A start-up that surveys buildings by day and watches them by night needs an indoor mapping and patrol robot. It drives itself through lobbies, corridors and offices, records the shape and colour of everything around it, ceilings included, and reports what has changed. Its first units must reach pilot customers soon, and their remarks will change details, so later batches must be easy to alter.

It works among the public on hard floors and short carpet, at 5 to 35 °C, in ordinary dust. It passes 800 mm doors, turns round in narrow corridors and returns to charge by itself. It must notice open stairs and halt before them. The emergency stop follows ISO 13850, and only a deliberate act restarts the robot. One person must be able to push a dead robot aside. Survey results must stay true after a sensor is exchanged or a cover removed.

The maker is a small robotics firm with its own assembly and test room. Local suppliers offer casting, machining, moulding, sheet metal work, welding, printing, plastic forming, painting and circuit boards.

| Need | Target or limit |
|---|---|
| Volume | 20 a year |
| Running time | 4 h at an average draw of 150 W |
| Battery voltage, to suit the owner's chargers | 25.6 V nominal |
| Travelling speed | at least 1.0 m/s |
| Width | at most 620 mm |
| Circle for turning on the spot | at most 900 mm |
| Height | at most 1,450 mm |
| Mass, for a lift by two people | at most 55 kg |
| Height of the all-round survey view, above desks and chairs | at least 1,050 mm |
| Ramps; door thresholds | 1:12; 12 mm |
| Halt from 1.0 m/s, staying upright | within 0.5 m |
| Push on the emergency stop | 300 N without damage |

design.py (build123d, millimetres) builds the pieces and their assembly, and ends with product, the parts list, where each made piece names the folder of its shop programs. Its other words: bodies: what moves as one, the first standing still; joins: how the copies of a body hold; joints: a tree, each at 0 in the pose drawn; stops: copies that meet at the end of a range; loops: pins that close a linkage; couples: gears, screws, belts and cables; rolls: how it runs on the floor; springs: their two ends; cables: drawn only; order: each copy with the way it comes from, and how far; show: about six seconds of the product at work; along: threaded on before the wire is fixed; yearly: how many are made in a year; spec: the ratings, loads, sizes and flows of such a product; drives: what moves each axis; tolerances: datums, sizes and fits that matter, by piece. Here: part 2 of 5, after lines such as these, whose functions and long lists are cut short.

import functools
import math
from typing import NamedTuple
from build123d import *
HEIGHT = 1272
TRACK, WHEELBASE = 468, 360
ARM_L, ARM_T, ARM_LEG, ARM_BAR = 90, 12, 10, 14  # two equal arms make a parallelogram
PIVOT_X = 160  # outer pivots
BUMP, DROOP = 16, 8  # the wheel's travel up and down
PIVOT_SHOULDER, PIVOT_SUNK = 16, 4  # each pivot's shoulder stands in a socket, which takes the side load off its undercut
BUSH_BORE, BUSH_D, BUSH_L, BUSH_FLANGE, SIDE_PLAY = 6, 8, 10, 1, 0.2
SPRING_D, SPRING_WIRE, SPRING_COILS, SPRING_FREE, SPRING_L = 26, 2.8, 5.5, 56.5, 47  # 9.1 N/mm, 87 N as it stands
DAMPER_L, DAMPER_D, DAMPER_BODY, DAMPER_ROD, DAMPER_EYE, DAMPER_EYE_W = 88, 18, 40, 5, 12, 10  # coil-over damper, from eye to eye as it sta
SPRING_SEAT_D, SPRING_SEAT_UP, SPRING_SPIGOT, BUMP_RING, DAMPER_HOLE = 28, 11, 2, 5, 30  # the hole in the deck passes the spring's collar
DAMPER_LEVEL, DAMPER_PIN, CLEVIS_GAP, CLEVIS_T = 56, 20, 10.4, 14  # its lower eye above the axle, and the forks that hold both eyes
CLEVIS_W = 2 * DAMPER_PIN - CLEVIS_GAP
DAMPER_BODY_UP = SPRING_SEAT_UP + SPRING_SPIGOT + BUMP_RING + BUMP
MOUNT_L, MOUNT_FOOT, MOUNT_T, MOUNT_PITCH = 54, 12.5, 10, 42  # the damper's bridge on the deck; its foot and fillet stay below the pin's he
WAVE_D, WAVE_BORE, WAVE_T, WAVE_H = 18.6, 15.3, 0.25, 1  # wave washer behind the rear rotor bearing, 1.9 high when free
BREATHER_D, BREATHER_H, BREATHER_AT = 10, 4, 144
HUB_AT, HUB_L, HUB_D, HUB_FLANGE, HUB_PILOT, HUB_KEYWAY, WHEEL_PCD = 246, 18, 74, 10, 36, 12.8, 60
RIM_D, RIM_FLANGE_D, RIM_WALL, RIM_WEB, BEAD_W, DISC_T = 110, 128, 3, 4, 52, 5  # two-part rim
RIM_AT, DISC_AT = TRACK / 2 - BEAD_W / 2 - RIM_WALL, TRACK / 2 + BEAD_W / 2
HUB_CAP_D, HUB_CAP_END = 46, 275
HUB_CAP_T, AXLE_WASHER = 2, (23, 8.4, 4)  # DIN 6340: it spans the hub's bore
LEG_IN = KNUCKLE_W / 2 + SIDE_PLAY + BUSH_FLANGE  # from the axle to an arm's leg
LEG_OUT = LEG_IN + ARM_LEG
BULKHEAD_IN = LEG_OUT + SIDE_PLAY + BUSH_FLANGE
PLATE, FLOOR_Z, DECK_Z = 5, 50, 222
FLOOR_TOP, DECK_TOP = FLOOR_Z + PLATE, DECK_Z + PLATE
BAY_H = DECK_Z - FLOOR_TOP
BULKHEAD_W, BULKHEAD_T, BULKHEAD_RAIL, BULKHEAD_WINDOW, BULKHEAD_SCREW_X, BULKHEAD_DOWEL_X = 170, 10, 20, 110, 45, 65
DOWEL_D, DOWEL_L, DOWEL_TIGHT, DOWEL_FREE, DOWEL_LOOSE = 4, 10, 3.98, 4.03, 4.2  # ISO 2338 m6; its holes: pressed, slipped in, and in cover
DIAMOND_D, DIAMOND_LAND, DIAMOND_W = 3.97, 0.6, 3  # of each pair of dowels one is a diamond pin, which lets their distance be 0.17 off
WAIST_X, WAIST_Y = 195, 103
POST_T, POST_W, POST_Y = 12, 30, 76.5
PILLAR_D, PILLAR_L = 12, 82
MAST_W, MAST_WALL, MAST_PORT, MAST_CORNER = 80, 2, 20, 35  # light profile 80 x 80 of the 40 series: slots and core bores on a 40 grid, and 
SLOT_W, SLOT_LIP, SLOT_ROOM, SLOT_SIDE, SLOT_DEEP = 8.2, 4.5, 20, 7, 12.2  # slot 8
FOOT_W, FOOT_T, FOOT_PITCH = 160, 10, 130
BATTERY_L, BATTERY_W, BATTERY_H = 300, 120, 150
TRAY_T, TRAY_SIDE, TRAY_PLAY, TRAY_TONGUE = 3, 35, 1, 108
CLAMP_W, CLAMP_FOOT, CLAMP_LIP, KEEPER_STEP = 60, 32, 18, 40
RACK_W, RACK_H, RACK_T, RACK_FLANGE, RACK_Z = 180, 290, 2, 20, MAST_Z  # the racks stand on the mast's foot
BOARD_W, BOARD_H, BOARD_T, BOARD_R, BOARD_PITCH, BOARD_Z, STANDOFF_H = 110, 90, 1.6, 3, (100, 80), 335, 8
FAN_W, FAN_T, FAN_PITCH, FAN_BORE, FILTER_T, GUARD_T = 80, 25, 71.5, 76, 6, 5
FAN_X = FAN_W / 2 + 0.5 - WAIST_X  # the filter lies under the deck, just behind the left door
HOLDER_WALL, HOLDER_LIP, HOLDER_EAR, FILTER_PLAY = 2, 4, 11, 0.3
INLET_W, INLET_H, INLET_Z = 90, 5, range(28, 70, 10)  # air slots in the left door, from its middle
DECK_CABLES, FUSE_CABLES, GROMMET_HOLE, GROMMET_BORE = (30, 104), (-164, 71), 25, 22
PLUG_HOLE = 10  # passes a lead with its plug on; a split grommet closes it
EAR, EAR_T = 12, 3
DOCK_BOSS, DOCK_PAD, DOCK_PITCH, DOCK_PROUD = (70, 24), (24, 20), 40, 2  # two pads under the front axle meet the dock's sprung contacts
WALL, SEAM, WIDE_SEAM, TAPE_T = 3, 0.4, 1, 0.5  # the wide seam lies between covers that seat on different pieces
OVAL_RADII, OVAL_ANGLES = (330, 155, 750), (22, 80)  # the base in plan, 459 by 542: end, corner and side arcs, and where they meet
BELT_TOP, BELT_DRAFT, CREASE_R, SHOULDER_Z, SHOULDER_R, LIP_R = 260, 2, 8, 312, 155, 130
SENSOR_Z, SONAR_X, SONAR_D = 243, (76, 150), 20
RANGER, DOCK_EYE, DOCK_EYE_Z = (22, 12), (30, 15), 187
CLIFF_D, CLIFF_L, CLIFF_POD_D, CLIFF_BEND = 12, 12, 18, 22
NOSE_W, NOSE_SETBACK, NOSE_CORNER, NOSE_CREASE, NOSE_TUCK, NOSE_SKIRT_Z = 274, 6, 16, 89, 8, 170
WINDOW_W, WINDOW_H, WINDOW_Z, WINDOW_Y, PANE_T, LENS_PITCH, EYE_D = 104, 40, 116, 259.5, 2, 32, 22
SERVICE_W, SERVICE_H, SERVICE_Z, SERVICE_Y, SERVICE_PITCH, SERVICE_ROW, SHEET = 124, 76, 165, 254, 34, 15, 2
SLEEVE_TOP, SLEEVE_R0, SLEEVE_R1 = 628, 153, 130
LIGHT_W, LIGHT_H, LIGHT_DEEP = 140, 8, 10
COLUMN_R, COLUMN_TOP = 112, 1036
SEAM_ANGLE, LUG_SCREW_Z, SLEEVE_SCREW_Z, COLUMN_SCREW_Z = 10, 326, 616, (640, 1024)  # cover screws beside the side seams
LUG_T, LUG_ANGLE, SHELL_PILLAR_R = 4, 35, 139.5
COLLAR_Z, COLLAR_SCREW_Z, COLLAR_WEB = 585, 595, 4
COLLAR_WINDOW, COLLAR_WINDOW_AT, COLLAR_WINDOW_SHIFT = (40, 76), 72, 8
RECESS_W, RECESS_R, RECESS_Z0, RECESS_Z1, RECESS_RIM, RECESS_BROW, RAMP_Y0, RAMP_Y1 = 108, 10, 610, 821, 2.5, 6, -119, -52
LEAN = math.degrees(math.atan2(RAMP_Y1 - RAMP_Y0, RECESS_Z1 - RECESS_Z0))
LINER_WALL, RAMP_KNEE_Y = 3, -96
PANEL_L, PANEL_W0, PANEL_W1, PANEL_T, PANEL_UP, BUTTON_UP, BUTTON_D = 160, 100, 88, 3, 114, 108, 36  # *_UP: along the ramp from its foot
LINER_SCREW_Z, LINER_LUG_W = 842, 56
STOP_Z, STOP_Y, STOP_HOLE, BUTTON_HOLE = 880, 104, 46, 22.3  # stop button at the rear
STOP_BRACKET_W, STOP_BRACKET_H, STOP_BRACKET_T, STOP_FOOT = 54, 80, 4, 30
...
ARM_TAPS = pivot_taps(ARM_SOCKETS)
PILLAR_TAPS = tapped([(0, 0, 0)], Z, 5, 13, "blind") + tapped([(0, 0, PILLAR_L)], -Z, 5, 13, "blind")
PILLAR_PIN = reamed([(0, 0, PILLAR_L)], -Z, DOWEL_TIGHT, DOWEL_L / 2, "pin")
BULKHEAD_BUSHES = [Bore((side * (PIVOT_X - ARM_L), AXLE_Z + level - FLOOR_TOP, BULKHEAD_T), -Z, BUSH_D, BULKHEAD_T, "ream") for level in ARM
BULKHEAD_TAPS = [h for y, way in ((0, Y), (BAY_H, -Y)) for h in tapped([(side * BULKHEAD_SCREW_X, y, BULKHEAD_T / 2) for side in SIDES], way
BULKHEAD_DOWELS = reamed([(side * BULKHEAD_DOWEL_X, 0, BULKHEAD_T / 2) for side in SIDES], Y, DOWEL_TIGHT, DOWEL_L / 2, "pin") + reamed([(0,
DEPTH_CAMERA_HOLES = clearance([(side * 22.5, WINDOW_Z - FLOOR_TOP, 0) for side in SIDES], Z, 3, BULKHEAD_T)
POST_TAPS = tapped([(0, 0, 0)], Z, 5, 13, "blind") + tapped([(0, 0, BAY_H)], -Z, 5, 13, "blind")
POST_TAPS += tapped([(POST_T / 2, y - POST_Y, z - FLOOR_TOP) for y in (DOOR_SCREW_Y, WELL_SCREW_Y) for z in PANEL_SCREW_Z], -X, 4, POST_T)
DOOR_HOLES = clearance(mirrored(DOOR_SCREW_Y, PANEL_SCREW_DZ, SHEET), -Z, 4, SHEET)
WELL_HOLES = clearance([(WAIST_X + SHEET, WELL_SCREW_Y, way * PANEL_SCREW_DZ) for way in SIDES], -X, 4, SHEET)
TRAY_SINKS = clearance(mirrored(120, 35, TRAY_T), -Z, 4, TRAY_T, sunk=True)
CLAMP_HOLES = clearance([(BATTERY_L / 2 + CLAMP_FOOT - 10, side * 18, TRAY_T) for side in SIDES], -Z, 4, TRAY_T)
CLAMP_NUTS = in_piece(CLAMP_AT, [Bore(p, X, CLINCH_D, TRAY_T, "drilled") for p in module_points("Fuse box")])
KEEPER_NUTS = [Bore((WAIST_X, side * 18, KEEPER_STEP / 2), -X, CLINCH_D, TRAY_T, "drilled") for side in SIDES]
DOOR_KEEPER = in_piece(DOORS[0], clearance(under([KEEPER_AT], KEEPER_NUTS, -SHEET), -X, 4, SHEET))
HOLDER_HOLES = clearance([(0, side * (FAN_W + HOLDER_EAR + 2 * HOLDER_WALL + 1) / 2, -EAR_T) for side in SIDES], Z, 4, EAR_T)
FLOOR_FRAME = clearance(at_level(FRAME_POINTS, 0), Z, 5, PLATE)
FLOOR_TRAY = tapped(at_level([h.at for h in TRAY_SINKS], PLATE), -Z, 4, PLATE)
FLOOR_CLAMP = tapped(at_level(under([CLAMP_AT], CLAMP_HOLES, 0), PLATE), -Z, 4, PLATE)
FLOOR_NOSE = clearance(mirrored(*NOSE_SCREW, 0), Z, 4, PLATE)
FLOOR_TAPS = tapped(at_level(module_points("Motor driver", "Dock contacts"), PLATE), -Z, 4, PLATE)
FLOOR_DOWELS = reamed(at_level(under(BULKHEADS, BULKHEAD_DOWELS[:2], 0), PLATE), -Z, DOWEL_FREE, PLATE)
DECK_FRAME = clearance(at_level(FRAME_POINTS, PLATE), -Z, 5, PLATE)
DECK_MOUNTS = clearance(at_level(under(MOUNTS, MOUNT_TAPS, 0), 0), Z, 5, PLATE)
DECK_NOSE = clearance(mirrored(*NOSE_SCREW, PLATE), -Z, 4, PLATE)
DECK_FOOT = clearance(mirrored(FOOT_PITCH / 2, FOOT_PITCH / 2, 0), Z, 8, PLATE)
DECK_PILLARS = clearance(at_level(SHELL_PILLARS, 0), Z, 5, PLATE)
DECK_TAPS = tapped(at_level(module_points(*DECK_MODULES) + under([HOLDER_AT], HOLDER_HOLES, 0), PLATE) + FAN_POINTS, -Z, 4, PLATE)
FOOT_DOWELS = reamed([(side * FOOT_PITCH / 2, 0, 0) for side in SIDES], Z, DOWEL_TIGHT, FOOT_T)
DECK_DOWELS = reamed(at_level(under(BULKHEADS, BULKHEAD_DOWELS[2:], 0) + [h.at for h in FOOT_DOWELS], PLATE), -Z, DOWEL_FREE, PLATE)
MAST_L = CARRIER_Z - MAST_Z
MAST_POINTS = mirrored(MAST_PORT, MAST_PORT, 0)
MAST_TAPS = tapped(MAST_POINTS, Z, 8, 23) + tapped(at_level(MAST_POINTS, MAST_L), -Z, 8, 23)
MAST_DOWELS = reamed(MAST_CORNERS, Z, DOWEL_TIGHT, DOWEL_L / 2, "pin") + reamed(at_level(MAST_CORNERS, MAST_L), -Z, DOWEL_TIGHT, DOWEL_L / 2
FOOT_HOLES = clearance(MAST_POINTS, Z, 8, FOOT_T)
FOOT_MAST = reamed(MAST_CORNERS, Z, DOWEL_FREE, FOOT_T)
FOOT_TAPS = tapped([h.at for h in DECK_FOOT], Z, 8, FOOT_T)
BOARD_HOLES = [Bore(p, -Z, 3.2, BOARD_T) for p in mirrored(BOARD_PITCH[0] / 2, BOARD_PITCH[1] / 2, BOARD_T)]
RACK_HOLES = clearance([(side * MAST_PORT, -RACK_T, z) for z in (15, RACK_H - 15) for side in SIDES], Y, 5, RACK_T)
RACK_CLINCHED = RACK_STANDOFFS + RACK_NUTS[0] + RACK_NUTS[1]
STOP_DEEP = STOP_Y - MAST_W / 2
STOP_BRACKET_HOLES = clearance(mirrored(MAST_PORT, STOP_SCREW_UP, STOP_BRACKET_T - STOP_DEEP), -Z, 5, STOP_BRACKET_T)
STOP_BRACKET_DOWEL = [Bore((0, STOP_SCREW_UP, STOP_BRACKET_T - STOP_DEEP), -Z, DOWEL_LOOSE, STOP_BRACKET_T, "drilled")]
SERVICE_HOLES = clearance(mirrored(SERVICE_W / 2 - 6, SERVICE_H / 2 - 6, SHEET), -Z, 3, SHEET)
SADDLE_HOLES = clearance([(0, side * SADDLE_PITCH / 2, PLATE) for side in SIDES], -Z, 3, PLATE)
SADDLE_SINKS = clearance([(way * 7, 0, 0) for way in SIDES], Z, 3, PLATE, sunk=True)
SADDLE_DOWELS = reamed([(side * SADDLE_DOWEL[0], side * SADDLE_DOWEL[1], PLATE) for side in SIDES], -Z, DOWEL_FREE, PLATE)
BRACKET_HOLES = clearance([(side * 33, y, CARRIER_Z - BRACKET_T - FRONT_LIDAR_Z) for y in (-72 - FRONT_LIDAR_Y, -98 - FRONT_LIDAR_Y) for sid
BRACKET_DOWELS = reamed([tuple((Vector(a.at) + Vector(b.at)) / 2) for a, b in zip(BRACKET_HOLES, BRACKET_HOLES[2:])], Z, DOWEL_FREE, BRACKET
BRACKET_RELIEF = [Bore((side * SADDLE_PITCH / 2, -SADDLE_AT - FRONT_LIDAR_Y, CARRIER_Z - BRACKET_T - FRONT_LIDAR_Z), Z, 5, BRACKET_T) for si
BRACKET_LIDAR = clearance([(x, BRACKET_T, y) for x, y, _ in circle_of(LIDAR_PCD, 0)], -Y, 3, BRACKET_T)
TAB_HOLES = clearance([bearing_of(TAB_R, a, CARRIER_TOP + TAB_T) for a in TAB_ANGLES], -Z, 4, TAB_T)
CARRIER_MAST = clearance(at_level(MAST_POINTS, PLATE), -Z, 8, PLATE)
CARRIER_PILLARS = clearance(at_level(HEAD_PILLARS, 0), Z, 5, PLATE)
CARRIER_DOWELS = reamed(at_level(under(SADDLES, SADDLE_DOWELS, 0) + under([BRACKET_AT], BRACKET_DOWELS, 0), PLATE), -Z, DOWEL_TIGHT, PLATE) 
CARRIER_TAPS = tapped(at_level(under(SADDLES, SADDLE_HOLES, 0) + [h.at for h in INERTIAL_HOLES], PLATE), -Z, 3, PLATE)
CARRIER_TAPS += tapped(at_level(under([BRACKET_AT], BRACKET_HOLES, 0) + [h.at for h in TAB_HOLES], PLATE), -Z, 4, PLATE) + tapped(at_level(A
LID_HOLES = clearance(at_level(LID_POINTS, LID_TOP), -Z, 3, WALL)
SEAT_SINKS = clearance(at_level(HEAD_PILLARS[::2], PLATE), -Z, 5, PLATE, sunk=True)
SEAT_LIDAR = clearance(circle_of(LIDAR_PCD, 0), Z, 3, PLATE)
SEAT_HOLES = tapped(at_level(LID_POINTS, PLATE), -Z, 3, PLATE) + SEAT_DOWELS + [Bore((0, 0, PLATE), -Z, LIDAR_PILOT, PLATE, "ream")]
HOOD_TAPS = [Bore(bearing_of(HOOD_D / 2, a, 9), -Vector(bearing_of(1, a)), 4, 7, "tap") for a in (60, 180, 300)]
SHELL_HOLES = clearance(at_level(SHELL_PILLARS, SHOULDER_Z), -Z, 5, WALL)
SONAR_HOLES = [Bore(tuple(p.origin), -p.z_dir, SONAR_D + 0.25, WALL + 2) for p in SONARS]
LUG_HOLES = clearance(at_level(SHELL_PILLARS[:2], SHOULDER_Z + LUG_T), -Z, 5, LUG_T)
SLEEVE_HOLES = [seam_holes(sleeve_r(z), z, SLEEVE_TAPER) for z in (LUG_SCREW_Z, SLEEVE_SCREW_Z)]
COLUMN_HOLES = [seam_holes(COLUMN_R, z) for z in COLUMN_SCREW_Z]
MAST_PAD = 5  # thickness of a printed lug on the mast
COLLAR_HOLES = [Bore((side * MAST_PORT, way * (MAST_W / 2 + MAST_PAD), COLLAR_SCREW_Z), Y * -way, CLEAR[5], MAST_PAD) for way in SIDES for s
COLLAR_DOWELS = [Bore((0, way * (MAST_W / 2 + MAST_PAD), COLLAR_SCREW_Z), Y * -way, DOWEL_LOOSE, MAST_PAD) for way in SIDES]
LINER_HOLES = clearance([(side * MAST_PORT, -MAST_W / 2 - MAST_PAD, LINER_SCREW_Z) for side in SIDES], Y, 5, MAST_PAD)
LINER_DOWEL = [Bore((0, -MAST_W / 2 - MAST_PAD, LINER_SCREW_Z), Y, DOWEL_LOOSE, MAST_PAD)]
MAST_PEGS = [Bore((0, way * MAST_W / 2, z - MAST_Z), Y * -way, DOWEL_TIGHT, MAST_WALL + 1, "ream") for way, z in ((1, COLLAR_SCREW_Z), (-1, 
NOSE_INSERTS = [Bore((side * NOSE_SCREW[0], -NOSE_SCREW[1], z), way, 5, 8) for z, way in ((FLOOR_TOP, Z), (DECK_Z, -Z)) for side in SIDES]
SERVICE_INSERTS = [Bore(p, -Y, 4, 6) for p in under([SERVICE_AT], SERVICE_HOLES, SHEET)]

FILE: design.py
def rim_section():
    end, inside = DISC_AT - RIM_AT, RIM_D - 2 * RIM_WALL
    return turned((inside, 0, 0.5), (RIM_FLANGE_D, 0, 0.5), (RIM_FLANGE_D, RIM_WALL), (RIM_D, RIM_WALL), (RIM_D, end, 1.5), (HUB_PILOT, end), (HUB_PILOT, end - RIM_WEB, 0.5), (inside, end - RIM_WEB))


def make_rim():
    with BuildPart() as rim:
        revolve(rim_section(), Axis.Z)
        drill(RIM_HOLES)
    return rim.part


def wheel_disc_section():
    end = HUB_CAP_END - DISC_AT
    return turned((HUB_PILOT, 0, 0.5), (RIM_FLANGE_D, 0), (RIM_FLANGE_D, DISC_T - 2), (RIM_D - 10, DISC_T), (HUB_CAP_D, DISC_T), (HUB_CAP_D, end, 3), (0, end), (0, end - HUB_CAP_T), (HUB_PILOT, end - HUB_CAP_T))


def make_wheel_disc():
    """The rim's outer half, with the hub cap; it clamps the tyre's beads."""
    with BuildPart() as disc:
        revolve(wheel_disc_section(), Axis.Z)
        drill(DISC_HOLES)
    return disc.part


def arm_outline():
    eye = ARM_T / 2 + 1
    with BuildSketch() as plan:
        with Locations((-ARM_T / 2, 0)):
            Rectangle(ARM_L + eye + ARM_T / 2, 2 * LEG_OUT, align=(Align.MIN, Align.CENTER))
        with Locations((ARM_BAR - ARM_T / 2, 0)):
            RectangleRounded(2 * ARM_L, 2 * LEG_IN, 6, align=(Align.MIN, Align.CENTER), mode=Mode.SUBTRACT)
    return plan.sketch


def make_suspension_arm():
    """A fork round the motor; the inner pivot is at the origin."""
    with BuildPart() as arm:
        extrude(arm_outline(), ARM_T / 2, both=True)
        drill(ARM_BUSH_HOLE + ARM_SOCKETS + ARM_TAPS)
    return arm.part


def make_spring():
    with BuildPart() as spring:
        Cylinder(SPRING_D / 2, SPRING_L, align=BASE)
        Hole(SPRING_D / 2 - SPRING_WIRE)
    return spring.part


def damper_mount_outline():
    eye_top, body_top = MOUNT_EYE + DAMPER_EYE / 2 + 1.5, DAMPER_Z + DAMPER_BODY_UP + DAMPER_BODY + 1.5 - DECK_TOP
    with BuildSketch() as plan:
        Rectangle(MOUNT_L, MOUNT_FOOT, align=(Align.CENTER, Align.MIN))
        Rectangle(CLEVIS_W, eye_top + 6, align=(Align.CENTER, Align.MIN))
        fillet(plan.vertices().group_by(Axis.Y)[-1], 3)
        Rectangle(DAMPER_HOLE, body_top, align=(Align.CENTER, Align.MIN), mode=Mode.SUBTRACT)
        Rectangle(CLEVIS_GAP, eye_top, align=(Align.CENTER, Align.MIN), mode=Mode.SUBTRACT)
        fillet([v for v in plan.vertices() if 0 < v.Y <= eye_top + 0.1], 1)
    return plan.sketch


def make_damper_mount():
    """A bridge on the deck, in which the damper's upper eye hangs."""
    with BuildPart() as mount:
        extrude(damper_mount_outline(), MOUNT_T)
        drill(MOUNT_CLEVIS + MOUNT_TAPS)
    return mount.part


# ================================================================ made pieces: frame
def floor_outline():
    with BuildSketch() as plan:
        add(nose_plan(0, NOSE_TUCK + WALL + 1))
        Rectangle(2 * WAIST_X - 1, 2 * WAIST_Y - 1)
        fillet([v for v in plan.vertices() if abs(v.Y) < WAIST_Y], 9)
        with Locations((0, -WHEELBASE / 2)):
            RectangleRounded(DOCK_BOSS[0] + 0.8, DOCK_BOSS[1] + 0.8, 3, mode=Mode.SUBTRACT)
    return plan.sketch


FLOOR_HOLES = FLOOR_FRAME + FLOOR_TRAY + FLOOR_CLAMP + FLOOR_NOSE + FLOOR_TAPS + FLOOR_DOWELS


def make_floor_plate():
    with BuildPart() as floor:
        extrude(floor_outline(), PLATE)
        drill(FLOOR_HOLES)
    return floor.part


def deck_outline():
    with BuildSketch() as plan:
        add(oval(0, -WALL - 1.2))
        with Locations(at_level(DECK_GROMMETS, 0)):
            Circle(GROMMET_HOLE / 2, mode=Mode.SUBTRACT)
        with Locations(MAST_POINTS):
            Circle(8, mode=Mode.SUBTRACT)  # room for the heads of the mast's screws
        with Locations((FAN_X, 0)):
            Circle(FAN_BORE / 2, mode=Mode.SUBTRACT)
        with Locations(mirrored(PIVOT_X, WHEELBASE / 2, 0)):
            Circle(DAMPER_HOLE / 2, mode=Mode.SUBTRACT)
        with Locations(at_level(CLIFF_GROMMETS, 0)):
            Circle(PLUG_HOLE / 2, mode=Mode.SUBTRACT)
    return plan.sketch


DECK_HOLES = DECK_FRAME + DECK_MOUNTS + DECK_NOSE + DECK_FOOT + DECK_PILLARS + DECK_TAPS + DECK_DOWELS


def make_deck():
    with BuildPart() as deck:
        extrude(deck_outline(), PLATE)
        drill(DECK_HOLES)
    return deck.part


def bulkhead_outline(stock=0.0):
    """stock: what the blank has more on the edges that stand on floor and deck."""
    middle = WINDOW_Z - FLOOR_TOP
    with BuildSketch() as plan:
        with Locations((0, BAY_H / 2)):
            Rectangle(BULKHEAD_W, BAY_H + 2 * stock)
        chamfer(plan.vertices(), 2 + stock)
        for low, high in ((BULKHEAD_RAIL, middle - 8), (middle + 8, BAY_H - BULKHEAD_RAIL)):
            with Locations((0, (low + high) / 2)):
                RectangleRounded(BULKHEAD_WINDOW, high - low, 8, mode=Mode.SUBTRACT)
    return plan.sketch


BULKHEAD_HOLES = BULKHEAD_BUSHES + BULKHEAD_TAPS + BULKHEAD_DOWELS + DEPTH_CAMERA_HOLES


def make_bulkhead():
    with BuildPart() as bulkhead:
        extrude(bulkhead_outline(), BULKHEAD_T)
        drill(BULKHEAD_HOLES)
    return bulkhead.part


def make_post():
    with BuildPart() as post:
        Box(POST_T, POST_W, BAY_H, align=BASE)
        drill(POST_TAPS)
    return post.part


def pillar_section():
    return turned((0, 0), (PILLAR_D, 0, 0.5), (PILLAR_D, PILLAR_L, 0.5), (0, PILLAR_L))


def make_pillar():
    with BuildPart() as pillar:
        revolve(pillar_section(), Axis.Z)
        drill(PILLAR_TAPS)
    return pillar.part


def make_pin_pillar():
    """A pillar with a pin instead of a thread at its top."""
    with BuildPart() as pillar:
        revolve(pillar_section(), Axis.Z)
        drill(PILLAR_TAPS[:1] + PILLAR_PIN)
    return pillar.part


def mast_section():
    half, room = MAST_W / 2, SLOT_ROOM / 2
    slot = [(half, SLOT_W / 2), (half - SLOT_LIP, SLOT_W / 2), (half - SLOT_LIP, room), (half - SLOT_SIDE, room), (half - SLOT_DEEP, room - SLOT_DEEP + SLOT_SIDE)]
    neck, waist = MAST_PORT - room - MAST_WALL, MAST_PORT - 6  # the cavity runs out between each pair of slots
    arm = [(half - MAST_WALL - 0.5, neck), (half - SLOT_SIDE - 1, neck), (half - SLOT_SIDE - 1 - waist + neck, waist), (0, waist)]
    with BuildSketch() as profile:
        RectangleRounded(MAST_W, MAST_W, 2)
        for turn in PolarLocations(0, 4).locations:
            with Locations(turn):
                Polygon(*arm, *[(x, -y) for x, y in arm[::-1]], align=None, mode=Mode.SUBTRACT)
                with Locations([(0, side * MAST_PORT) for side in SIDES]):
                    Polygon(*slot, *[(x, -y) for x, y in slot[::-1]], align=None, mode=Mode.SUBTRACT)
        with Locations(MAST_POINTS):
            Circle((8 - PITCH[8]) / 2, mode=Mode.SUBTRACT)
        with Locations(mirrored(MAST_CORNER, MAST_CORNER, 0)):
            Circle((4 - PITCH[4]) / 2, mode=Mode.SUBTRACT)
    return profile.sketch


def make_mast():
    with BuildPart() as mast:
        extrude(mast_section(), MAST_L)
        drill(MAST_TAPS + MAST_DOWELS + MAST_PEGS)
    return mast.part


def mast_foot_outline():
    with BuildSketch() as plan:
        RectangleRounded(FOOT_W, FOOT_W, 15)
    return plan.sketch


def make_mast_foot():
    with BuildPart() as foot:
        extrude(mast_foot_outline(), FOOT_T)
        drill(FOOT_HOLES + FOOT_TAPS + FOOT_DOWELS + FOOT_MAST)
    return foot.part


class Strip(NamedTuple):
    """A piece that is bent from one strip: the corners of its middle line in a plane, its thickness and inner radius, and its width across that plane."""

    corners: list
    t: float
    radius: float
    plane: Plane
    width: float

    def section(self):
        return folded(self.corners, self.t, self.radius, self.plane)


TRAY_Y, TRAY_ENDS = (BATTERY_W + TRAY_T) / 2 + TRAY_PLAY, (2 - BATTERY_L / 2, WAIST_X - POST_T - 2)
TRAY = Strip([(-TRAY_Y, TRAY_SIDE), (-TRAY_Y, TRAY_T / 2), (TRAY_Y, TRAY_T / 2), (TRAY_Y, TRAY_SIDE)], TRAY_T, 4, Plane.YZ.offset(sum(TRAY_ENDS) / 2), TRAY_ENDS[1] - TRAY_ENDS[0])
TONGUE_L = WAIST_X - 0.5 - TRAY_ENDS[1]  # the tray's floor runs on between the posts to the door, so that the battery meets no step
CLAMP_TOP, KEEPER_X = BATTERY_H + 1.5 * TRAY_T + TRAY_PLAY, WAIST_X - TRAY_T / 2
CLAMP_HOOK = [(CLAMP_X, CLAMP_TOP), (BATTERY_L / 2 - CLAMP_LIP, CLAMP_TOP)]
CLAMP = Strip([(BATTERY_L / 2 + CLAMP_FOOT, TRAY_T / 2), (CLAMP_X, TRAY_T / 2), *CLAMP_HOOK], TRAY_T, 4, Plane.XZ, CLAMP_W)
KEEPER = Strip([(KEEPER_X, 2 * TRAY_T), (KEEPER_X, KEEPER_STEP), (CLAMP_X, KEEPER_STEP), *CLAMP_HOOK], TRAY_T, 4, Plane.XZ, CLAMP_W)
RACK_X = (RACK_W - RACK_T) / 2
RACK = Strip([(-RACK_X, -RACK_FLANGE), (-RACK_X, -RACK_T / 2), (RACK_X, -RACK_T / 2), (RACK_X, -RACK_FLANGE)], RACK_T, 2.5, Plane.XY.offset(RACK_H / 2), RACK_H)
WELL_END, WELL_X = WHEELBASE / 2 - BULKHEAD_IN - 1, (NOSE_W - SHEET) / 2
WELL = Strip([(WAIST_X + SHEET / 2, POST_Y), (WAIST_X + SHEET / 2, WAIST_Y + SHEET / 2), (WELL_X, WAIST_Y + SHEET / 2), (WELL_X, WELL_END)], SHEET, 4, Plane.XY, DECK_Z - FLOOR_Z - 1)
STOP_FOOT_Z, STOP_TOP_Z, STOP_END = STOP_BRACKET_T / 2 - STOP_DEEP, -STOP_BRACKET_T / 2, STOP_BRACKET_H / 2 + STOP_FOOT
STOP_BRACKET = Strip([(-STOP_END, STOP_FOOT_Z), (-STOP_BRACKET_H / 2, STOP_FOOT_Z), (-STOP_BRACKET_H / 2, STOP_TOP_Z), (STOP_BRACKET_H / 2, STOP_TOP_Z), (STOP_BRACKET_H / 2, STOP_FOOT_Z), (STOP_END, STOP_FOOT_Z)],
                     STOP_BRACKET_T, 5, Plane.YZ, STOP_BRACKET_W)
BRACKET_TOP = CARRIER_Z - FRONT_LIDAR_Z - BRACKET_T / 2
LIDAR_BRACKET = Strip([(BRACKET_T / 2, -BRACKET_W / 2), (BRACKET_T / 2, BRACKET_TOP), (BRACKET_END - FRONT_LIDAR_Y, BRACKET_TOP)], BRACKET_T, 5, Plane.YZ, BRACKET_W)


def make_battery_tray():
    with BuildPart() as tray:
        extrude(TRAY.section(), TRAY.width / 2, both=True)
        with Locations((TRAY_ENDS[1], 0, 0)):
            Box(TONGUE_L, TRAY_TONGUE, TRAY_T, align=(Align.MIN, Align.CENTER, Align.MIN))
        drill(TRAY_SINKS)
    return tray.part


def make_battery_clamp():
    """The battery's fixed end stop; the fuse box sits on its back."""
    with BuildPart() as clamp:
        extrude(CLAMP.section(), CLAMP.width / 2, both=True)
        drill(CLAMP_HOLES + CLAMP_NUTS)
    return clamp.part


def make_battery_keeper():
    """Holds the battery's other end, and comes away with the door."""
    with BuildPart() as keeper:
        extrude(KEEPER.section(), KEEPER.width / 2, both=True)
        drill(KEEPER_NUTS)
    return keeper.part


def make_filter_holder():
    """A drawer's rails under the deck, open toward the door."""
    room = FAN_W + 2 * FILTER_PLAY
    with BuildPart() as holder:
        with Locations((-FAN_W / 2, 0, 0)):
            Box(FAN_W + FILTER_PLAY + HOLDER_WALL, room + 2 * HOLDER_WALL, FILTER_T + FILTER_PLAY + HOLDER_WALL, align=(Align.MIN, Align.CENTER, Align.MAX))
        Box(FAN_W / 2, room + 2 * (HOLDER_WALL + HOLDER_EAR), EAR_T, align=TOP)
        Box(room, room, FILTER_T + FILTER_PLAY, align=TOP, mode=Mode.SUBTRACT)
        with Locations((-HOLDER_LIP, 0, 0)):
            Box(room, room - 2 * HOLDER_LIP, 2 * FILTER_T, align=TOP, mode=Mode.SUBTRACT)
        drill(HOLDER_HOLES)
    return holder.part


def make_electronics_rack():
    with BuildPart() as rack:
        extrude(RACK.section(), RACK.width / 2, both=True)
        drill(RACK_HOLES + RACK_CLINCHED)
    return rack.part


def make_wheel_well():
    with BuildPart() as well:
        extrude(WELL.section(), WELL.width / 2, both=True)
        drill(WELL_HOLES)
    return well.part


STOP_BUTTON_HOLE = [Bore((0, 0, 0), -Z, BUTTON_HOLE, STOP_BRACKET_T)]


def make_stop_bracket():
    with BuildPart() as bracket:
        extrude(STOP_BRACKET.section(), STOP_BRACKET.width / 2, both=True)
        drill(STOP_BRACKET_HOLES + STOP_BRACKET_DOWEL + STOP_BUTTON_HOLE)
    return bracket.part


BRACKET_PILOT = [Bore((0, 0, 0), Y, LIDAR_PILOT, BRACKET_T, "ream")]


def make_lidar_bracket():
    with BuildPart() as bracket:
        extrude(LIDAR_BRACKET.section(), LIDAR_BRACKET.width / 2, both=True)
        fillet(bracket.edges().filter_by(Axis.Y).group_by(Axis.Z)[0], BRACKET_R)
        drill(BRACKET_HOLES + BRACKET_DOWELS + BRACKET_RELIEF + BRACKET_LIDAR + BRACKET_PILOT)
    return bracket.part


def battery_door_outline():
    with BuildSketch() as plan:
        RectangleRounded(2 * (POST_Y - 0.6), WELL.width, 2)
    return plan.sketch


def make_battery_door():
    with BuildPart() as door:
        extrude(battery_door_outline(), SHEET)
        drill(DOOR_HOLES + DOOR_KEEPER)
    return door.part


def fuse_door_outline():
    with BuildSketch() as plan:
        add(battery_door_outline())
        with Locations([(0, up) for up in INLET_Z]):
            SlotOverall(INLET_W, INLET_H, mode=Mode.SUBTRACT)
    return plan.sketch


def make_fuse_door():
    """Behind it lie the fuses and the fan's filter."""
    with BuildPart() as door:
        extrude(fuse_door_outline(), SHEET)
        drill(DOOR_HOLES)
    return door.part


def service_panel_outline():
    with BuildSketch() as plan:
        RectangleRounded(SERVICE_W, SERVICE_H, 6)
        for name, (thread, _, _) in PANEL_UNITS.items():
            with Locations(PANEL_LAYOUT[name]):
                Circle((thread + 0.3) / 2, mode=Mode.SUBTRACT)
        with Locations(PANEL_LAYOUT["Main switch"]):
            Rectangle(*KEY_NOTCH, align=(Align.CENTER, Align.MIN), mode=Mode.SUBTRACT)
    return plan.sketch


def make_service_panel():
    with BuildPart() as panel:
        extrude(service_panel_outline(), SHEET)
        drill(SERVICE_HOLES)
    return panel.part


def head_carrier_outline():
    with BuildSketch() as plan:
        Circle(CARRIER_R)
        with Locations(at_level(HEAD_GROMMETS, 0)):
            Circle(GROMMET_HOLE / 2, mode=Mode.SUBTRACT)
    return plan.sketch


CARRIER_HOLES = CARRIER_MAST + CARRIER_PILLARS + CARRIER_TAPS + CARRIER_DOWELS


def make_head_carrier():
    """The one plate to which cameras, lidars and inertial unit are referred."""
    with BuildPart() as carrier:
        extrude(head_carrier_outline(), PLATE)
        drill(CARRIER_HOLES)
    return carrier.part


def lidar_seat_outline():
    with BuildSketch() as plan:
        Circle(SEAT_R)
    return plan.sketch


def make_lidar_seat():
    with BuildPart() as seat:
        extrude(lidar_seat_outline(), PLATE)
        drill(SEAT_SINKS + SEAT_LIDAR + SEAT_HOLES)
    return seat.part


def camera_saddle_outline():
    with BuildSketch() as plan:
        RectangleRounded(SADDLE_L, SADDLE_W, 4)
    return plan.sketch


def make_camera_saddle():
    with BuildPart() as saddle:
        extrude(camera_saddle_outline(), PLATE)
        drill(SADDLE_HOLES + SADDLE_SINKS + SADDLE_DOWELS)
    return saddle.part


def lidar_hood_section():
    seat, bore, roof = LIDAR_L - LIDAR_BASE - LIDAR_WINDOW, LIDAR_D + 0.2, HOOD_L - PLATE
    return turned((bore, 0, 0.5), (HOOD_D, 0, 0.5), (HOOD_D, HOOD_L, 0.5), (0, HOOD_L), (0, roof), (bore - 4, roof), (bore - 4, seat), (bore, seat))


def make_lidar_hood():
    """Heat spreader on the top lidar."""
    with BuildPart() as hood:
        revolve(lidar_hood_section(), Axis.Z)
        drill(HOOD_TAPS)
    return hood.part


# ================================================================ made pieces: skin, all about the column's axis
def base_shell_form(wall=0.0, below=0.0):
    """Belt and shoulder as a solid: the outside, or with a wall the room in it, which may run on below the rim."""
    draft = BELT_DRAFT / (BELT_TOP - DECK_Z)
    with BuildPart() as form:
        belt_top = oval(BELT_TOP - 0.6 * wall, -BELT_DRAFT - wall + 0.6 * wall * draft)
        loft([oval(DECK_Z - below, below * draft - wall), belt_top, oval(SHOULDER_Z - wall, -0.3 * wall, (SHOULDER_R,) * 3)], ruled=True)
        fillet([edge for edge in form.edges() if abs(edge.center().Z - BELT_TOP) < WALL], CREASE_R - wall)
    return form.part


def belt_eye_outline():
    with BuildSketch(Plane.XZ) as front:
        with Locations((0, SENSOR_Z)):
            SlotOverall(RANGER[0] + 0.3, RANGER[1] + 0.3)
    return front.sketch


def make_base_shell():
    with BuildPart() as shell:
        add(base_shell_form())
        add(base_shell_form(WALL, 1), mode=Mode.SUBTRACT)
        Cylinder(LIP_R, 2 * HEIGHT, mode=Mode.SUBTRACT)
        extrude(belt_eye_outline(), OVAL_RADII[0], both=True, mode=Mode.SUBTRACT)
        drill(SHELL_HOLES + SONAR_HOLES)
    return shell.part

def lower_cover():
    """What nose and tail share: the wall, its skirts over the arms, and four screw bosses."""
    with BuildPart() as outside:
        loft([nose_plan(FLOOR_Z, NOSE_TUCK), nose_plan(NOSE_CREASE), nose_plan(DECK_Z)], ruled=True)
    with BuildPart() as cover:
        add(outside.part)
        loft([nose_plan(FLOOR_Z, NOSE_TUCK + WALL), nose_plan(NOSE_CREASE, WALL), nose_plan(DECK_Z, WALL)], ruled=True, mode=Mode.SUBTRACT)
        for hole in NOSE_INSERTS:
            with Locations(Vector(hole.at) + hole.along * 5 - Y * 6):
                Box(14, 26, 10)
        add(outside.part, mode=Mode.INTERSECT)
        with BuildSketch(Plane.YZ):
            back, skirt = -WHEELBASE / 2 - BULKHEAD_IN - 1, -WELL_END - 0.6
            Polygon((-OVAL_RADII[0], 0), (back, 0), (back, NOSE_SKIRT_Z), (skirt, NOSE_SKIRT_Z), (skirt, DECK_Z + 1), (-OVAL_RADII[0], DECK_Z + 1), align=None)
        extrude(amount=NOSE_W, both=True, mode=Mode.INTERSECT)
        drill(NOSE_INSERTS)
    return cover.part, outside.part


def add_cliff_pods():
    """Adds a pod for a cliff sensor on each side of the cover that is being built."""
    for place, side in zip(CLIFFS, SIDES):
        middle = (place * Pos(0, 0, -CLIFF_L / 2 - 1)).position
        with Locations((side * (NOSE_W / 2 + 2), middle.Y, middle.Z)):
            Box(8, 9, 9)
        with Locations(place):
            Cylinder(CLIFF_POD_D / 2, CLIFF_L + 2, align=TOP)
            Cylinder(CLIFF_D / 2 + 0.15, CLIFF_L + 2, align=TOP, mode=Mode.SUBTRACT)


NOSE_TIP = END_CENTRE_Y - OVAL_RADII[0] + NOSE_SETBACK
DOCK_EYE_AT = Plane((0, NOSE_TIP + WALL + 1, DOCK_EYE_Z), x_dir=X, z_dir=-Y)


def make_nose_cover():
    wall, outside = lower_cover()
    with BuildPart() as nose:
        add(wall)
        with BuildSketch(Plane.XZ.offset(WINDOW_Y - 2 * PANE_T)):
            with Locations((0, WINDOW_Z)):
                SlotOverall(WINDOW_W + 6, WINDOW_H + 6)
        extrude(amount=10)
        with BuildSketch(DOCK_EYE_AT):
            Rectangle(DOCK_EYE[0] + 8, DOCK_EYE[1] + 8)
        extrude(amount=2)
        add(outside, mode=Mode.INTERSECT)
        for inset, start in ((0, WINDOW_Y - PANE_T), (8, WINDOW_Y - 2 * PANE_T)):  # the pane's rebate, and the opening behind it
            with BuildSketch(Plane.XZ.offset(start)):
                with Locations((0, WINDOW_Z)):
                    SlotOverall(WINDOW_W - inset, WINDOW_H - inset)
            extrude(amount=20, mode=Mode.SUBTRACT)
        with BuildSketch(DOCK_EYE_AT):
            SlotOverall(DOCK_EYE[0] + 0.3, DOCK_EYE[1] + 0.3)
        extrude(amount=10, mode=Mode.SUBTRACT)
        add_cliff_pods()
    return nose.part


def make_tail_cover():
    """Like the nose, with a sunk seat for the service panel"""
    wall, outside = lower_cover()
    seat = Plane(ENDS[1] * SERVICE_AT)
    with BuildPart() as tail:
        add(wall)
        with BuildSketch(seat.offset(-7)):
            RectangleRounded(SERVICE_W + 7, SERVICE_H + 7, 9)
        extrude(amount=25)
        add(outside, mode=Mode.INTERSECT)
        with BuildSketch(seat):
            RectangleRounded(SERVICE_W + 1, SERVICE_H + 1, 6.5)
        extrude(amount=25, mode=Mode.SUBTRACT)
        with BuildSketch(seat):
            RectangleRounded(SERVICE_W - 20, SERVICE_H - 14, 6)
        extrude(amount=-7, mode=Mode.SUBTRACT)
        drill(in_piece(ENDS[1], SERVICE_INSERTS))
        add_cliff_pods()
    return tail.part


def base_window_outline():
    with BuildSketch() as plan:
        SlotOverall(WINDOW_W - 0.6, WINDOW_H - 0.6)
        with GridLocations(LENS_PITCH, 0, 3, 1):
            Circle(EYE_D / 2 + 0.75, mode=Mode.SUBTRACT)
    return plan.sketch


def make_base_window():
    with BuildPart() as pane:
        extrude(base_window_outline(), PANE_T)
    return pane.part


def recess_outline(grow=0.0):
    with BuildSketch(Plane.XZ) as front:
        with Locations((0, (RECESS_Z0 + RECESS_Z1 + RECESS_BROW) / 2)):
            RectangleRounded(RECESS_W + 2 * grow, RECESS_Z1 + RECESS_BROW - RECESS_Z0 + 2 * grow, RECESS_R + grow)
    return front.sketch


def pod_outline(grow=0.0):
    with BuildSketch(Plane.XZ) as front:
        with Locations((0, FRONT_LIDAR_Z)):
            Circle(POD_W / 2 + grow)
            Rectangle(POD_W + 2 * grow, POD_TOP - FRONT_LIDAR_Z + grow, align=(Align.CENTER, Align.MIN))
        fillet(front.vertices().group_by(Axis.Y)[-1], 10 + grow)
    return front.sketch


def light_notch_outline():
    with BuildSketch(Plane.XZ) as front:
        with Locations((0, SHOULDER_Z)):
            RectangleRounded(LIGHT_W + 2 * SEAM, 2 * (LIGHT_H + 1.5), 2.5)
    return front.sketch


def rear_openings():
    with BuildSketch(Plane.XZ) as rear:
        with Locations((0, STOP_Z)):
            Circle(STOP_HOLE / 2)
        with Locations([(0, z) for z in VENT_Z]):
            SlotOverall(VENT_W, VENT_H)
    return rear.sketch


SLEEVE_ENDS = [(sleeve_r(z), z) for z in (SHOULDER_Z + SEAM, SLEEVE_TOP)]
COLUMN_ENDS = [(COLUMN_R, SLEEVE_TOP + SEAM), (COLUMN_R, COLUMN_TOP - SEAM)]


def half_shell(ends, side):
    """The front (-1) or rear (1) half of a round cover, from its outer radius and height at both ends."""
    (r0, z0), (r1, z1) = ends
    with BuildPart() as half:
        revolve(turned((2 * (r0 - WALL), z0), (2 * r0, z0), (2 * r1, z1), (2 * (r1 - WALL), z1)), Axis.Z)
        split(bisect_by=Plane((0, side * SEAM / 2, 0), z_dir=Y * side))
    return half.part


SLEEVE_FRONT_HOLES, SLEEVE_REAR_HOLES = ([h for row in SLEEVE_HOLES for h in row[k:k + 2]] for k in (0, 2))
COLUMN_FRONT_HOLES, COLUMN_REAR_HOLES = ([h for row in COLUMN_HOLES for h in row[k:k + 2]] for k in (0, 2))


def make_sleeve_front():
    with BuildPart() as sleeve:
        add(half_shell(SLEEVE_ENDS, -1))
        for notch in (recess_outline(SEAM), light_notch_outline()):
            extrude(notch, SHOULDER_R, dir=-Y, mode=Mode.SUBTRACT)
        drill(SLEEVE_FRONT_HOLES)
    return sleeve.part


def make_sleeve_rear():
    with BuildPart() as sleeve:
        add(half_shell(SLEEVE_ENDS, 1))
        drill(SLEEVE_REAR_HOLES)
    return sleeve.part


def make_column_front():
    with BuildPart() as column:
        add(half_shell(COLUMN_ENDS, -1))
        for notch in (recess_outline(SEAM), pod_outline(SEAM)):
            extrude(notch, SHOULDER_R, dir=-Y, mode=Mode.SUBTRACT)
        drill(COLUMN_FRONT_HOLES)
    return column.part


def make_column_rear():
    with BuildPart() as column:
        add(half_shell(COLUMN_ENDS, 1))
        extrude(rear_openings(), SHOULDER_R, dir=Y, mode=Mode.SUBTRACT)
        drill(COLUMN_REAR_HOLES)
    return column.part


def insert_bosses(holes):
    """Bosses behind a rim for its heat-set inserts."""
    with BuildPart() as bosses:
        with Locations([h.mouth * Pos(0, 0, -0.5) for h in insert_holes(holes)]):
            Cylinder(5, 8.5, align=TOP)
    return bosses.part


def make_sleeve_lug():
    """Clamps the base shell's lip on two pillars, and holds both halves of the sleeve"""
    top = LUG_SCREW_Z + 8
    inside = [2 * (sleeve_r(z) - WALL) for z in (SHOULDER_Z, top)]
    holes = SLEEVE_HOLES[0][::2]
    with BuildPart() as lug:
        revolve(turned((2 * LIP_R + 2, SHOULDER_Z), (inside[0], SHOULDER_Z), (inside[1], top), (inside[1] - 5, top), (inside[1] - 5, SHOULDER_Z + LUG_T), (2 * LIP_R + 2, SHOULDER_Z + LUG_T)), Axis.Z)
        with BuildSketch():
            Polygon((0, 0), polar(2 * SHOULDER_R, -LUG_ANGLE - 5), polar(2 * SHOULDER_R, LUG_ANGLE + 5), align=None)
        extrude(amount=top, mode=Mode.INTERSECT)
        add(insert_bosses(holes))
        drill(LUG_HOLES + insert_holes(holes))
    return lug.part


@functools.cache
def collar():
    """The rib on the mast between sleeve and column; its top is the ledge between them."""
    low, high, web = SLEEVE_SCREW_Z - 10, COLUMN_SCREW_Z[0] + 10, SLEEVE_TOP - COLLAR_WEB
    skirt, spigot = [2 * (sleeve_r(z) - WALL) for z in (low, SLEEVE_TOP)], 2 * (COLUMN_R - WALL)
    holes = SLEEVE_HOLES[1] + COLUMN_HOLES[0]
    with BuildPart() as ring:
        revolve(turned((0, web), (skirt[1] - 5, web), (skirt[0] - 6, low), (skirt[0], low), (skirt[1], SLEEVE_TOP), (spigot, SLEEVE_TOP), (spigot, high, 1), (spigot - 6, high), (spigot - 6, SLEEVE_TOP), (0, SLEEVE_TOP)), Axis.Z)
        with BuildSketch(Plane.XY.offset(COLLAR_Z)):
            RectangleRounded(MAST_W + 2 * MAST_PAD, MAST_W + 2 * MAST_PAD, MAST_PAD)
        extrude(amount=web - COLLAR_Z)
        with BuildSketch(Plane.XY.offset(COLLAR_Z)):
            RectangleRounded(MAST_W + 0.6, MAST_W, 1)
            with Locations([(side * COLLAR_WINDOW_AT, COLLAR_WINDOW_SHIFT) for side in SIDES]):
                RectangleRounded(*COLLAR_WINDOW, 12)  # cables and cooling air
            with Locations((0, COLLAR_WINDOW_AT)):
                RectangleRounded(*COLLAR_WINDOW[::-1], 12)
            with Locations((0, RAMP_KNEE_Y + LINER_WALL + 1)):
                Rectangle(RECESS_W + 2 * SEAM, 50, align=(Align.CENTER, Align.MAX))  # the recess's foot
        extrude(amount=high - COLLAR_Z, mode=Mode.SUBTRACT)
        add(insert_bosses(holes))
        drill(COLLAR_HOLES + COLLAR_DOWELS + insert_holes(holes))
    return ring.part


def half_of(whole, side, seam_y=0.0, seam=SEAM):
    """The front (-1) or rear (1) half, less half of the seam."""
    with BuildPart() as half:
        add(whole)
        split(bisect_by=Plane((0, seam_y + side * seam / 2, 0), z_dir=Y * side))
    return half.part


def make_collar_front():
    return half_of(collar(), -1, seam=WIDE_SEAM)


def make_collar_rear():
    return half_of(collar(), 1, seam=WIDE_SEAM)


def make_recess_liner():
    knee = RECESS_Z0 + (RAMP_KNEE_Y - RAMP_Y0) / math.tan(math.radians(LEAN))  # below this the ramp's edges stand out of the column
    behind = LINER_WALL / math.cos(math.radians(LEAN))
    top, roof, brow_r = RECESS_Z1 + RECESS_BROW, RECESS_Z1 - RECESS_RIM, COLUMN_R - RECESS_BROW
    with BuildPart() as skin:
        revolve(turned((0, RECESS_Z0), (2 * sleeve_r(RECESS_Z0), RECESS_Z0), (2 * SLEEVE_R1, SLEEVE_TOP), (2 * COLUMN_R, SLEEVE_TOP), (2 * COLUMN_R, top), (2 * (brow_r + WALL), top), (2 * (brow_r - WALL), RECESS_Z1), (0, RECESS_Z1)), Axis.Z)
        with BuildSketch(Plane.YZ):
            Polygon((RAMP_Y0, RECESS_Z0), (RAMP_Y1, RECESS_Z0), (RAMP_Y1, RECESS_Z1), align=None)
        extrude(amount=RECESS_W / 2, both=True)
    with BuildPart() as room:
        with BuildSketch(Plane.XZ) as section:  # the roof rounds up into the column's face
            Polygon((0, RECESS_Z0), (SHOULDER_R, RECESS_Z0), (SHOULDER_R, top + 2), (COLUMN_R + RECESS_RIM + 3, top + 2), (brow_r + 1, roof), (0, roof), align=None)
            fillet(section.vertices().sort_by_distance((brow_r + 1, roof))[0], RECESS_R)
        revolve(axis=Axis.Z)
        extrude(recess_outline(-RECESS_RIM), SHOULDER_R, dir=-Y, mode=Mode.INTERSECT)
        split(bisect_by=RAMP)
    with BuildPart() as liner:
        with BuildSketch(Plane.YZ):
            Polygon((-SHOULDER_R, RECESS_Z0), (RAMP_KNEE_Y + behind, RECESS_Z0), (RAMP_KNEE_Y + behind, knee), (RAMP_Y1 + behind, RECESS_Z1), (RAMP_Y1 + behind, top), (-SHOULDER_R, top), align=None)
        extrude(amount=RECESS_W, both=True)
        extrude(recess_outline(), SHOULDER_R, dir=-Y, mode=Mode.INTERSECT)
        add(skin.part, mode=Mode.INTERSECT)
        with BuildSketch(Plane.YZ):  # hollow behind the ramp's foot
            Polygon((RAMP_Y0 + behind + 1, RECESS_Z0 + WALL), (RAMP_KNEE_Y + behind, RECESS_Z0 + WALL), (RAMP_KNEE_Y + behind, knee), align=None)
        extrude(amount=RECESS_W / 2 - RECESS_R, both=True, mode=Mode.SUBTRACT)
        with Locations((0, -MAST_W / 2, RECESS_Z1 - 14)):  # lug on the mast
            Box(LINER_LUG_W, MAST_PAD, LINER_SCREW_Z - RECESS_Z1 + 24, align=(Align.CENTER, Align.MAX, Align.MIN))
            Box(LINER_LUG_W, 20, 14, align=(Align.CENTER, Align.MAX, Align.MIN))
        with Locations((0, -MAST_W / 2, knee + 4)):  # a strut takes the push on the button to the mast
            Box(30, 60, WALL, align=(Align.CENTER, Align.MAX, Align.MIN))
        add(room.part, mode=Mode.SUBTRACT)
        with Locations(RAMP.location * Pos(0, BUTTON_UP)):
            Cylinder(BUTTON_HOLE / 2, 10, mode=Mode.SUBTRACT)
        drill(LINER_HOLES + LINER_DOWEL)
    return liner.part


def recess_panel_outline():
    with BuildSketch() as plan:
        Polygon((-PANEL_W0 / 2, -PANEL_L / 2), (PANEL_W0 / 2, -PANEL_L / 2), (PANEL_W1 / 2, PANEL_L / 2), (-PANEL_W1 / 2, PANEL_L / 2), align=None)
        fillet(plan.vertices(), RECESS_R)
        with Locations((0, BUTTON_UP - PANEL_UP)):
            Circle(BUTTON_HOLE / 2, mode=Mode.SUBTRACT)
    return plan.sketch


def make_recess_panel():
    with BuildPart() as panel:
        extrude(recess_panel_outline(), PANEL_T)
    return panel.part


def light_bar_outline():
    with BuildSketch() as plan:
        Circle(SLEEVE_R0)
        Circle(SLEEVE_R0 - LIGHT_DEEP, mode=Mode.SUBTRACT)
        Rectangle(LIGHT_W, SLEEVE_R0 + 1, align=(Align.CENTER, Align.MAX), mode=Mode.INTERSECT)
    return plan.sketch


def make_light_bar():
    with BuildPart() as bar:
        extrude(light_bar_outline(), LIGHT_H)
    return bar.part


def scoop(grow=0.0):
    """The dish round a lens, along z from the head's axis."""
    with BuildPart() as dish:
        for r, spread in ((SCOOP_FLOOR - grow, -12), (HEAD_R + 1, 0)):
            with BuildSketch(Plane.XY.offset(r)):
                RectangleRounded(SCOOP_W + 2 * grow + spread, SCOOP_H + 2 * grow + spread / 2, 22 + grow + spread / 4)
        loft()
    return dish.part


@functools.cache
def head_shell():
    """Chin and wall of the head, with five camera dishes, the front lidar's pod, and the skirt that holds the column."""
    skirt, low = 2 * (COLUMN_R - WALL), COLUMN_SCREW_Z[1] - 10
    eyes = [place * Pos(0, 0, -CAMERA_AT) for place in CAMERAS]
    dish, backing = scoop(), scoop(2.5)
    section = turned((skirt - 6, low), (skirt, low, 1), (skirt, COLUMN_TOP), (2 * COLUMN_R, COLUMN_TOP), (2 * HEAD_R, CHIN_TOP), (2 * HEAD_R, HEAD_TOP - WIDE_SEAM), (2 * (HEAD_R - WALL), HEAD_TOP - WIDE_SEAM),
                     (2 * (HEAD_R - WALL), CHIN_TOP + 1.5), (2 * COLUMN_R - 2, COLUMN_TOP + WALL), (skirt - 6, COLUMN_TOP + WALL))
    section = fillet(section.vertices().sort_by_distance((HEAD_R, 0, CHIN_TOP))[0], CHIN_R)
    with BuildPart() as pod:
        extrude(pod_outline(), -POD_Y, dir=-Y)
        fillet(pod.faces().sort_by(Axis.Y)[0].edges(), 4)
        Cylinder(skirt / 2 - 2, 2 * HEIGHT, mode=Mode.SUBTRACT)
        with Locations((0, 0, COLUMN_TOP + 2)):
            Cone(COLUMN_R - 1, HEAD_R - 2, CHIN_TOP - COLUMN_TOP - 1, align=BASE, mode=Mode.SUBTRACT)
        with Locations((0, 0, CHIN_TOP + 1)):
            Cylinder(HEAD_R - 2, 20, align=BASE, mode=Mode.SUBTRACT)
    with BuildPart() as shell:
        with Locations(eyes):
            add(backing)
        Cylinder(HEAD_R - 1, 2 * HEIGHT, mode=Mode.INTERSECT)
        revolve(section, Axis.Z)
        with Locations(eyes):
            add(dish, mode=Mode.SUBTRACT)
            add(lens_bezel())
            Cylinder(LENS_D / 2 + 0.5, BEZEL_END, align=BASE, mode=Mode.SUBTRACT)
        add(pod.part)
        extrude(pod_outline(-WALL), -POD_Y - WALL, dir=-Y, mode=Mode.SUBTRACT)
        with Locations(LIDARS[1]):
            Cylinder(LIDAR_D / 2 + 0.6, LIDAR_L, align=BASE, mode=Mode.SUBTRACT)
        for angle in TAB_ANGLES:
            with Locations(Rot(0, 0, angle - 90) * Pos(TAB_R - 8, 0, CARRIER_TOP)):
                Box(HEAD_R - TAB_R + 6, TAB_W, TAB_T, align=(Align.MIN, Align.CENTER, Align.MIN))
        add(insert_bosses(COLUMN_HOLES[1]))
        drill(TAB_HOLES + insert_holes(COLUMN_HOLES[1]))
    return shell.part


def lens_bezel():
    with BuildPart() as bezel:
        revolve(turned((LENS_D, SCOOP_FLOOR - 1), (BEZEL_D, SCOOP_FLOOR - 1), (BEZEL_D, BEZEL_END, 2), (LENS_D + 8, BEZEL_END), (LENS_D, BEZEL_END - 6)), Axis.Z)
    return bezel.part


def make_head_front():
    return half_of(head_shell(), -1, HEAD_SEAM_Y)


def make_head_rear():
    return half_of(head_shell(), 1, HEAD_SEAM_Y)


def head_lid_form(wall=0.0, below=0.0):
    """The lid as a solid: the outside, or with a wall the room in it, which may run on below the rim."""
    rim, edge = Vector(HEAD_R, HEAD_TOP), Vector(LID_FLAT_R, LID_TOP)
    chord = edge - rim
    centre = (rim + edge) / 2 + Z.cross(chord).normalized() * math.sqrt(LID_DOME_R ** 2 - chord.length ** 2 / 4)
    with BuildPart() as form:
        with BuildSketch(Plane.XZ):
            with Locations(centre):
                Circle(LID_DOME_R - wall)
                Rectangle(centre.X, LID_DOME_R - wall, align=(Align.MAX, Align.MIN))
            with Locations((0, HEAD_TOP - below)):
                Rectangle(2 * HEAD_R, LID_TOP - HEAD_TOP - wall + below, align=(Align.MIN, Align.MIN), mode=Mode.INTERSECT)
        revolve(axis=Axis.Z)
    return form.part


LID_HOLE_D = LIDAR_D + 1


def make_head_lid():
    with BuildPart() as lid:
        add(head_lid_form())
        add(head_lid_form(WALL, 1), mode=Mode.SUBTRACT)
        Cylinder(LID_HOLE_D / 2, 2 * HEIGHT, mode=Mode.SUBTRACT)
        drill(LID_HOLES)
    return lid.part


def make_control_board():
    with BuildPart() as board:
        with BuildSketch():
            RectangleRounded(BOARD_W, BOARD_H, BOARD_R)
        extrude(amount=BOARD_T)
        drill(BOARD_HOLES)
    return board.part


# ================================================================ bought pieces
def hex_socket(across, top, depth):
    with Locations((0, 0, top - depth)):
        add(hexagon(across, depth), mode=Mode.SUBTRACT)


@functools.cache
def hexagon(across, height):
    with BuildPart() as prism:
        with BuildSketch():
            RegularPolygon(across / 2, 6, major_radius=False)
        extrude(amount=height)
    return prism.part


@functools.cache
def make_screw(name):
    """ISO 4762 cap, ISO 7380 button, ISO 10642 countersunk or ISO 4026 set screw."""
    standard, size = name.split(" M")
    d, length = map(int, size.split("x"))
    shank, key = [(0, -length), (d, -length, 0.12 * d)], BUTTON_KEY[d]
    if standard == "ISO4762":
        top, key, head = d, KEY_SIZE[d], [(d, 0), (CAP_HEAD[d], 0), (CAP_HEAD[d], d, 0.1 * d)]
    elif standard == "ISO7380":
        top, across = 0.55 * d, BUTTON_HEAD[d]
        head = [(d, 0), (across, 0), (across, 0.15 * top), (0.9 * across, 0.4 * top), (0.72 * across, 0.75 * top), (1.25 * key, top)]
    elif standard == "ISO10642":
        top, head = 0, [(d, -0.62 * d), (2.24 * d, 0)]
    else:
        top, key, head = 0, d / 2, [(d, 0)]
    with BuildPart() as screw:
        revolve(turned(*shank, *head, (0, top)), Axis.Z)
        hex_socket(key, top, 0.4 * d)
    return screw.part


@functools.cache
def make_ring(outside, bore, height):
    """A washer, or the plain ring that a motor or brake part starts from."""
    with BuildPart() as ring:
        Cylinder(outside / 2, height, align=BASE)
        Hole(bore / 2)
    return ring.part


def make_insert(thread, length):
    """A brass heat-set insert; its face is at z = 0."""
    with BuildPart() as insert:
        Cylinder((thread + 1) / 2, length, align=TOP)
        Hole(thread / 2)
    return insert.part


def raceway(d, width, track=1.2):
    return (d, (width - track) / 2), (d - 1, (width - track) / 2), (d - 1, (width + track) / 2), (d, (width + track) / 2)


def make_bearing_inner(size):
    bore, ring, _, width = size
    with BuildPart() as inner:
        revolve(turned((bore, 0), (ring, 0), *raceway(ring, width), (ring, width), (bore, width)), Axis.Z)
    return inner.part


def make_bearing_outer(size):
    bore, ring, outside, width = size
    with BuildPart() as outer:
        revolve(turned((ring + 0.2, 0.3), (outside - (outside - bore) / 3, 0.3), (outside - (outside - bore) / 3, 0), (outside, 0, 0.3), (outside, width, 0.3), (outside - (outside - bore) / 3, width),
                       (outside - (outside - bore) / 3, width - 0.3), (ring + 0.2, width - 0.3), *raceway(ring + 0.2, width, 1.1)[::-1]), Axis.Z)
    return outer.part


def make_shoulder_screw(shoulder=PIVOT_SHOULDER):
    """ISO 7379, 6 with M5; the shoulder's end is at z = 0."""
    top = shoulder + 4.5
    with BuildPart() as screw:
        revolve(turned((0, -9.5), (5, -9.5, 0.5), (5, -2.4), (3.86, -2.4), (3.86, 0), (BUSH_BORE, 0), (BUSH_BORE, shoulder), (10, shoulder), (10, top, 0.5), (0, top)), Axis.Z)
        hex_socket(3, top, 2.4)
    return screw.part


def make_dowel():
    """ISO 2338."""
    with BuildPart() as dowel:
        Cylinder(DOWEL_D / 2, DOWEL_L, align=BASE)
        chamfer(dowel.edges().filter_by(GeomType.CIRCLE), 0.4)
    return dowel.part


def make_diamond_pin():
    reach = math.sqrt(DIAMOND_D ** 2 - DIAMOND_LAND ** 2) / 2
    with BuildPart() as pin:
        add(make_dowel())
        with BuildSketch(Plane.XY.offset(DOWEL_L / 2)):
            Circle(DOWEL_D)
            Polygon(*[(way * x, way * y) for way in SIDES for x, y in ((DIAMOND_W / 2, 0), (DIAMOND_LAND / 2, reach), (-DIAMOND_LAND / 2, reach))], align=None, mode=Mode.SUBTRACT)
        extrude(amount=DOWEL_L / 2, mode=Mode.SUBTRACT)
    return pin.part


def damper_eye(z):
    """Adds a bushed eye to the piece that is being built."""
    with Locations(Pos(0, 0, z) * Rot(90, 0, 0)):
        Cylinder(DAMPER_EYE / 2, DAMPER_EYE_W)
        Cylinder((BUSH_BORE + 0.05) / 2, DAMPER_EYE_W, mode=Mode.SUBTRACT)


def make_damper_rod():
    """With the lower eye, at the origin, and the spring's lower seat."""
    seat, spigot, inside = SPRING_SEAT_UP - 2, SPRING_SEAT_UP + SPRING_SPIGOT, SPRING_D - 2 * SPRING_WIRE - 0.4
    end = DAMPER_BODY_UP + DAMPER_BODY - BUMP - 6
    with BuildPart() as rod:
        revolve(turned((0, 4), (8, 4), (8, seat), (SPRING_SEAT_D, seat, 0.5), (SPRING_SEAT_D, SPRING_SEAT_UP), (inside, SPRING_SEAT_UP), (inside, spigot, 0.5), (DAMPER_ROD, spigot), (DAMPER_ROD, end), (0, end)), Axis.Z)
        damper_eye(0)
    return rod.part


def make_damper_body():
    """Threaded outside for its collar."""
    low, high, bore = DAMPER_BODY_UP, DAMPER_BODY_UP + DAMPER_BODY, DAMPER_ROD + 0.06
    with BuildPart() as body:
        revolve(turned((bore, low), (DAMPER_D, low, 0.5), (DAMPER_D, high, 1), (8, high), (8, DAMPER_L - 4), (0, DAMPER_L - 4), (0, high - 2), (bore, high - 2)), Axis.Z)
        damper_eye(DAMPER_L)
    return body.part


def make_damper_collar():
    """The spring's upper seat, at z = 0; it sets the ride height."""
    inside = SPRING_D - 2 * SPRING_WIRE - 0.4
    with BuildPart() as seat:
        revolve(turned((DAMPER_D, -SPRING_SPIGOT), (inside, -SPRING_SPIGOT, 0.4), (inside, 0), (SPRING_SEAT_D, 0), (SPRING_SEAT_D, 4, 0.5), (DAMPER_D, 4)), Axis.Z)
    return seat.part


def make_wave_washer():
    def wave(d):
        rise = (WAVE_H - WAVE_T) / 2
        return Edge.make_spline([polar(d / 2, a, rise + rise * math.cos(math.radians(3 * a))) for a in range(0, 360, 10)], periodic=True)

    with BuildPart() as washer:
        extrude(Face.make_surface_from_curves(wave(WAVE_BORE), wave(WAVE_D)), WAVE_T, dir=Z)
    return washer.part


def make_breather():
    with BuildPart() as plug:
        revolve(turned((0, -3.5), (5, -3.5, 0.4), (5, 0), (BREATHER_D, 0), (BREATHER_D, BREATHER_H, 1), (0, BREATHER_H)), Axis.Z)
        hex_socket(3, BREATHER_H, 2.5)
    return plug.part
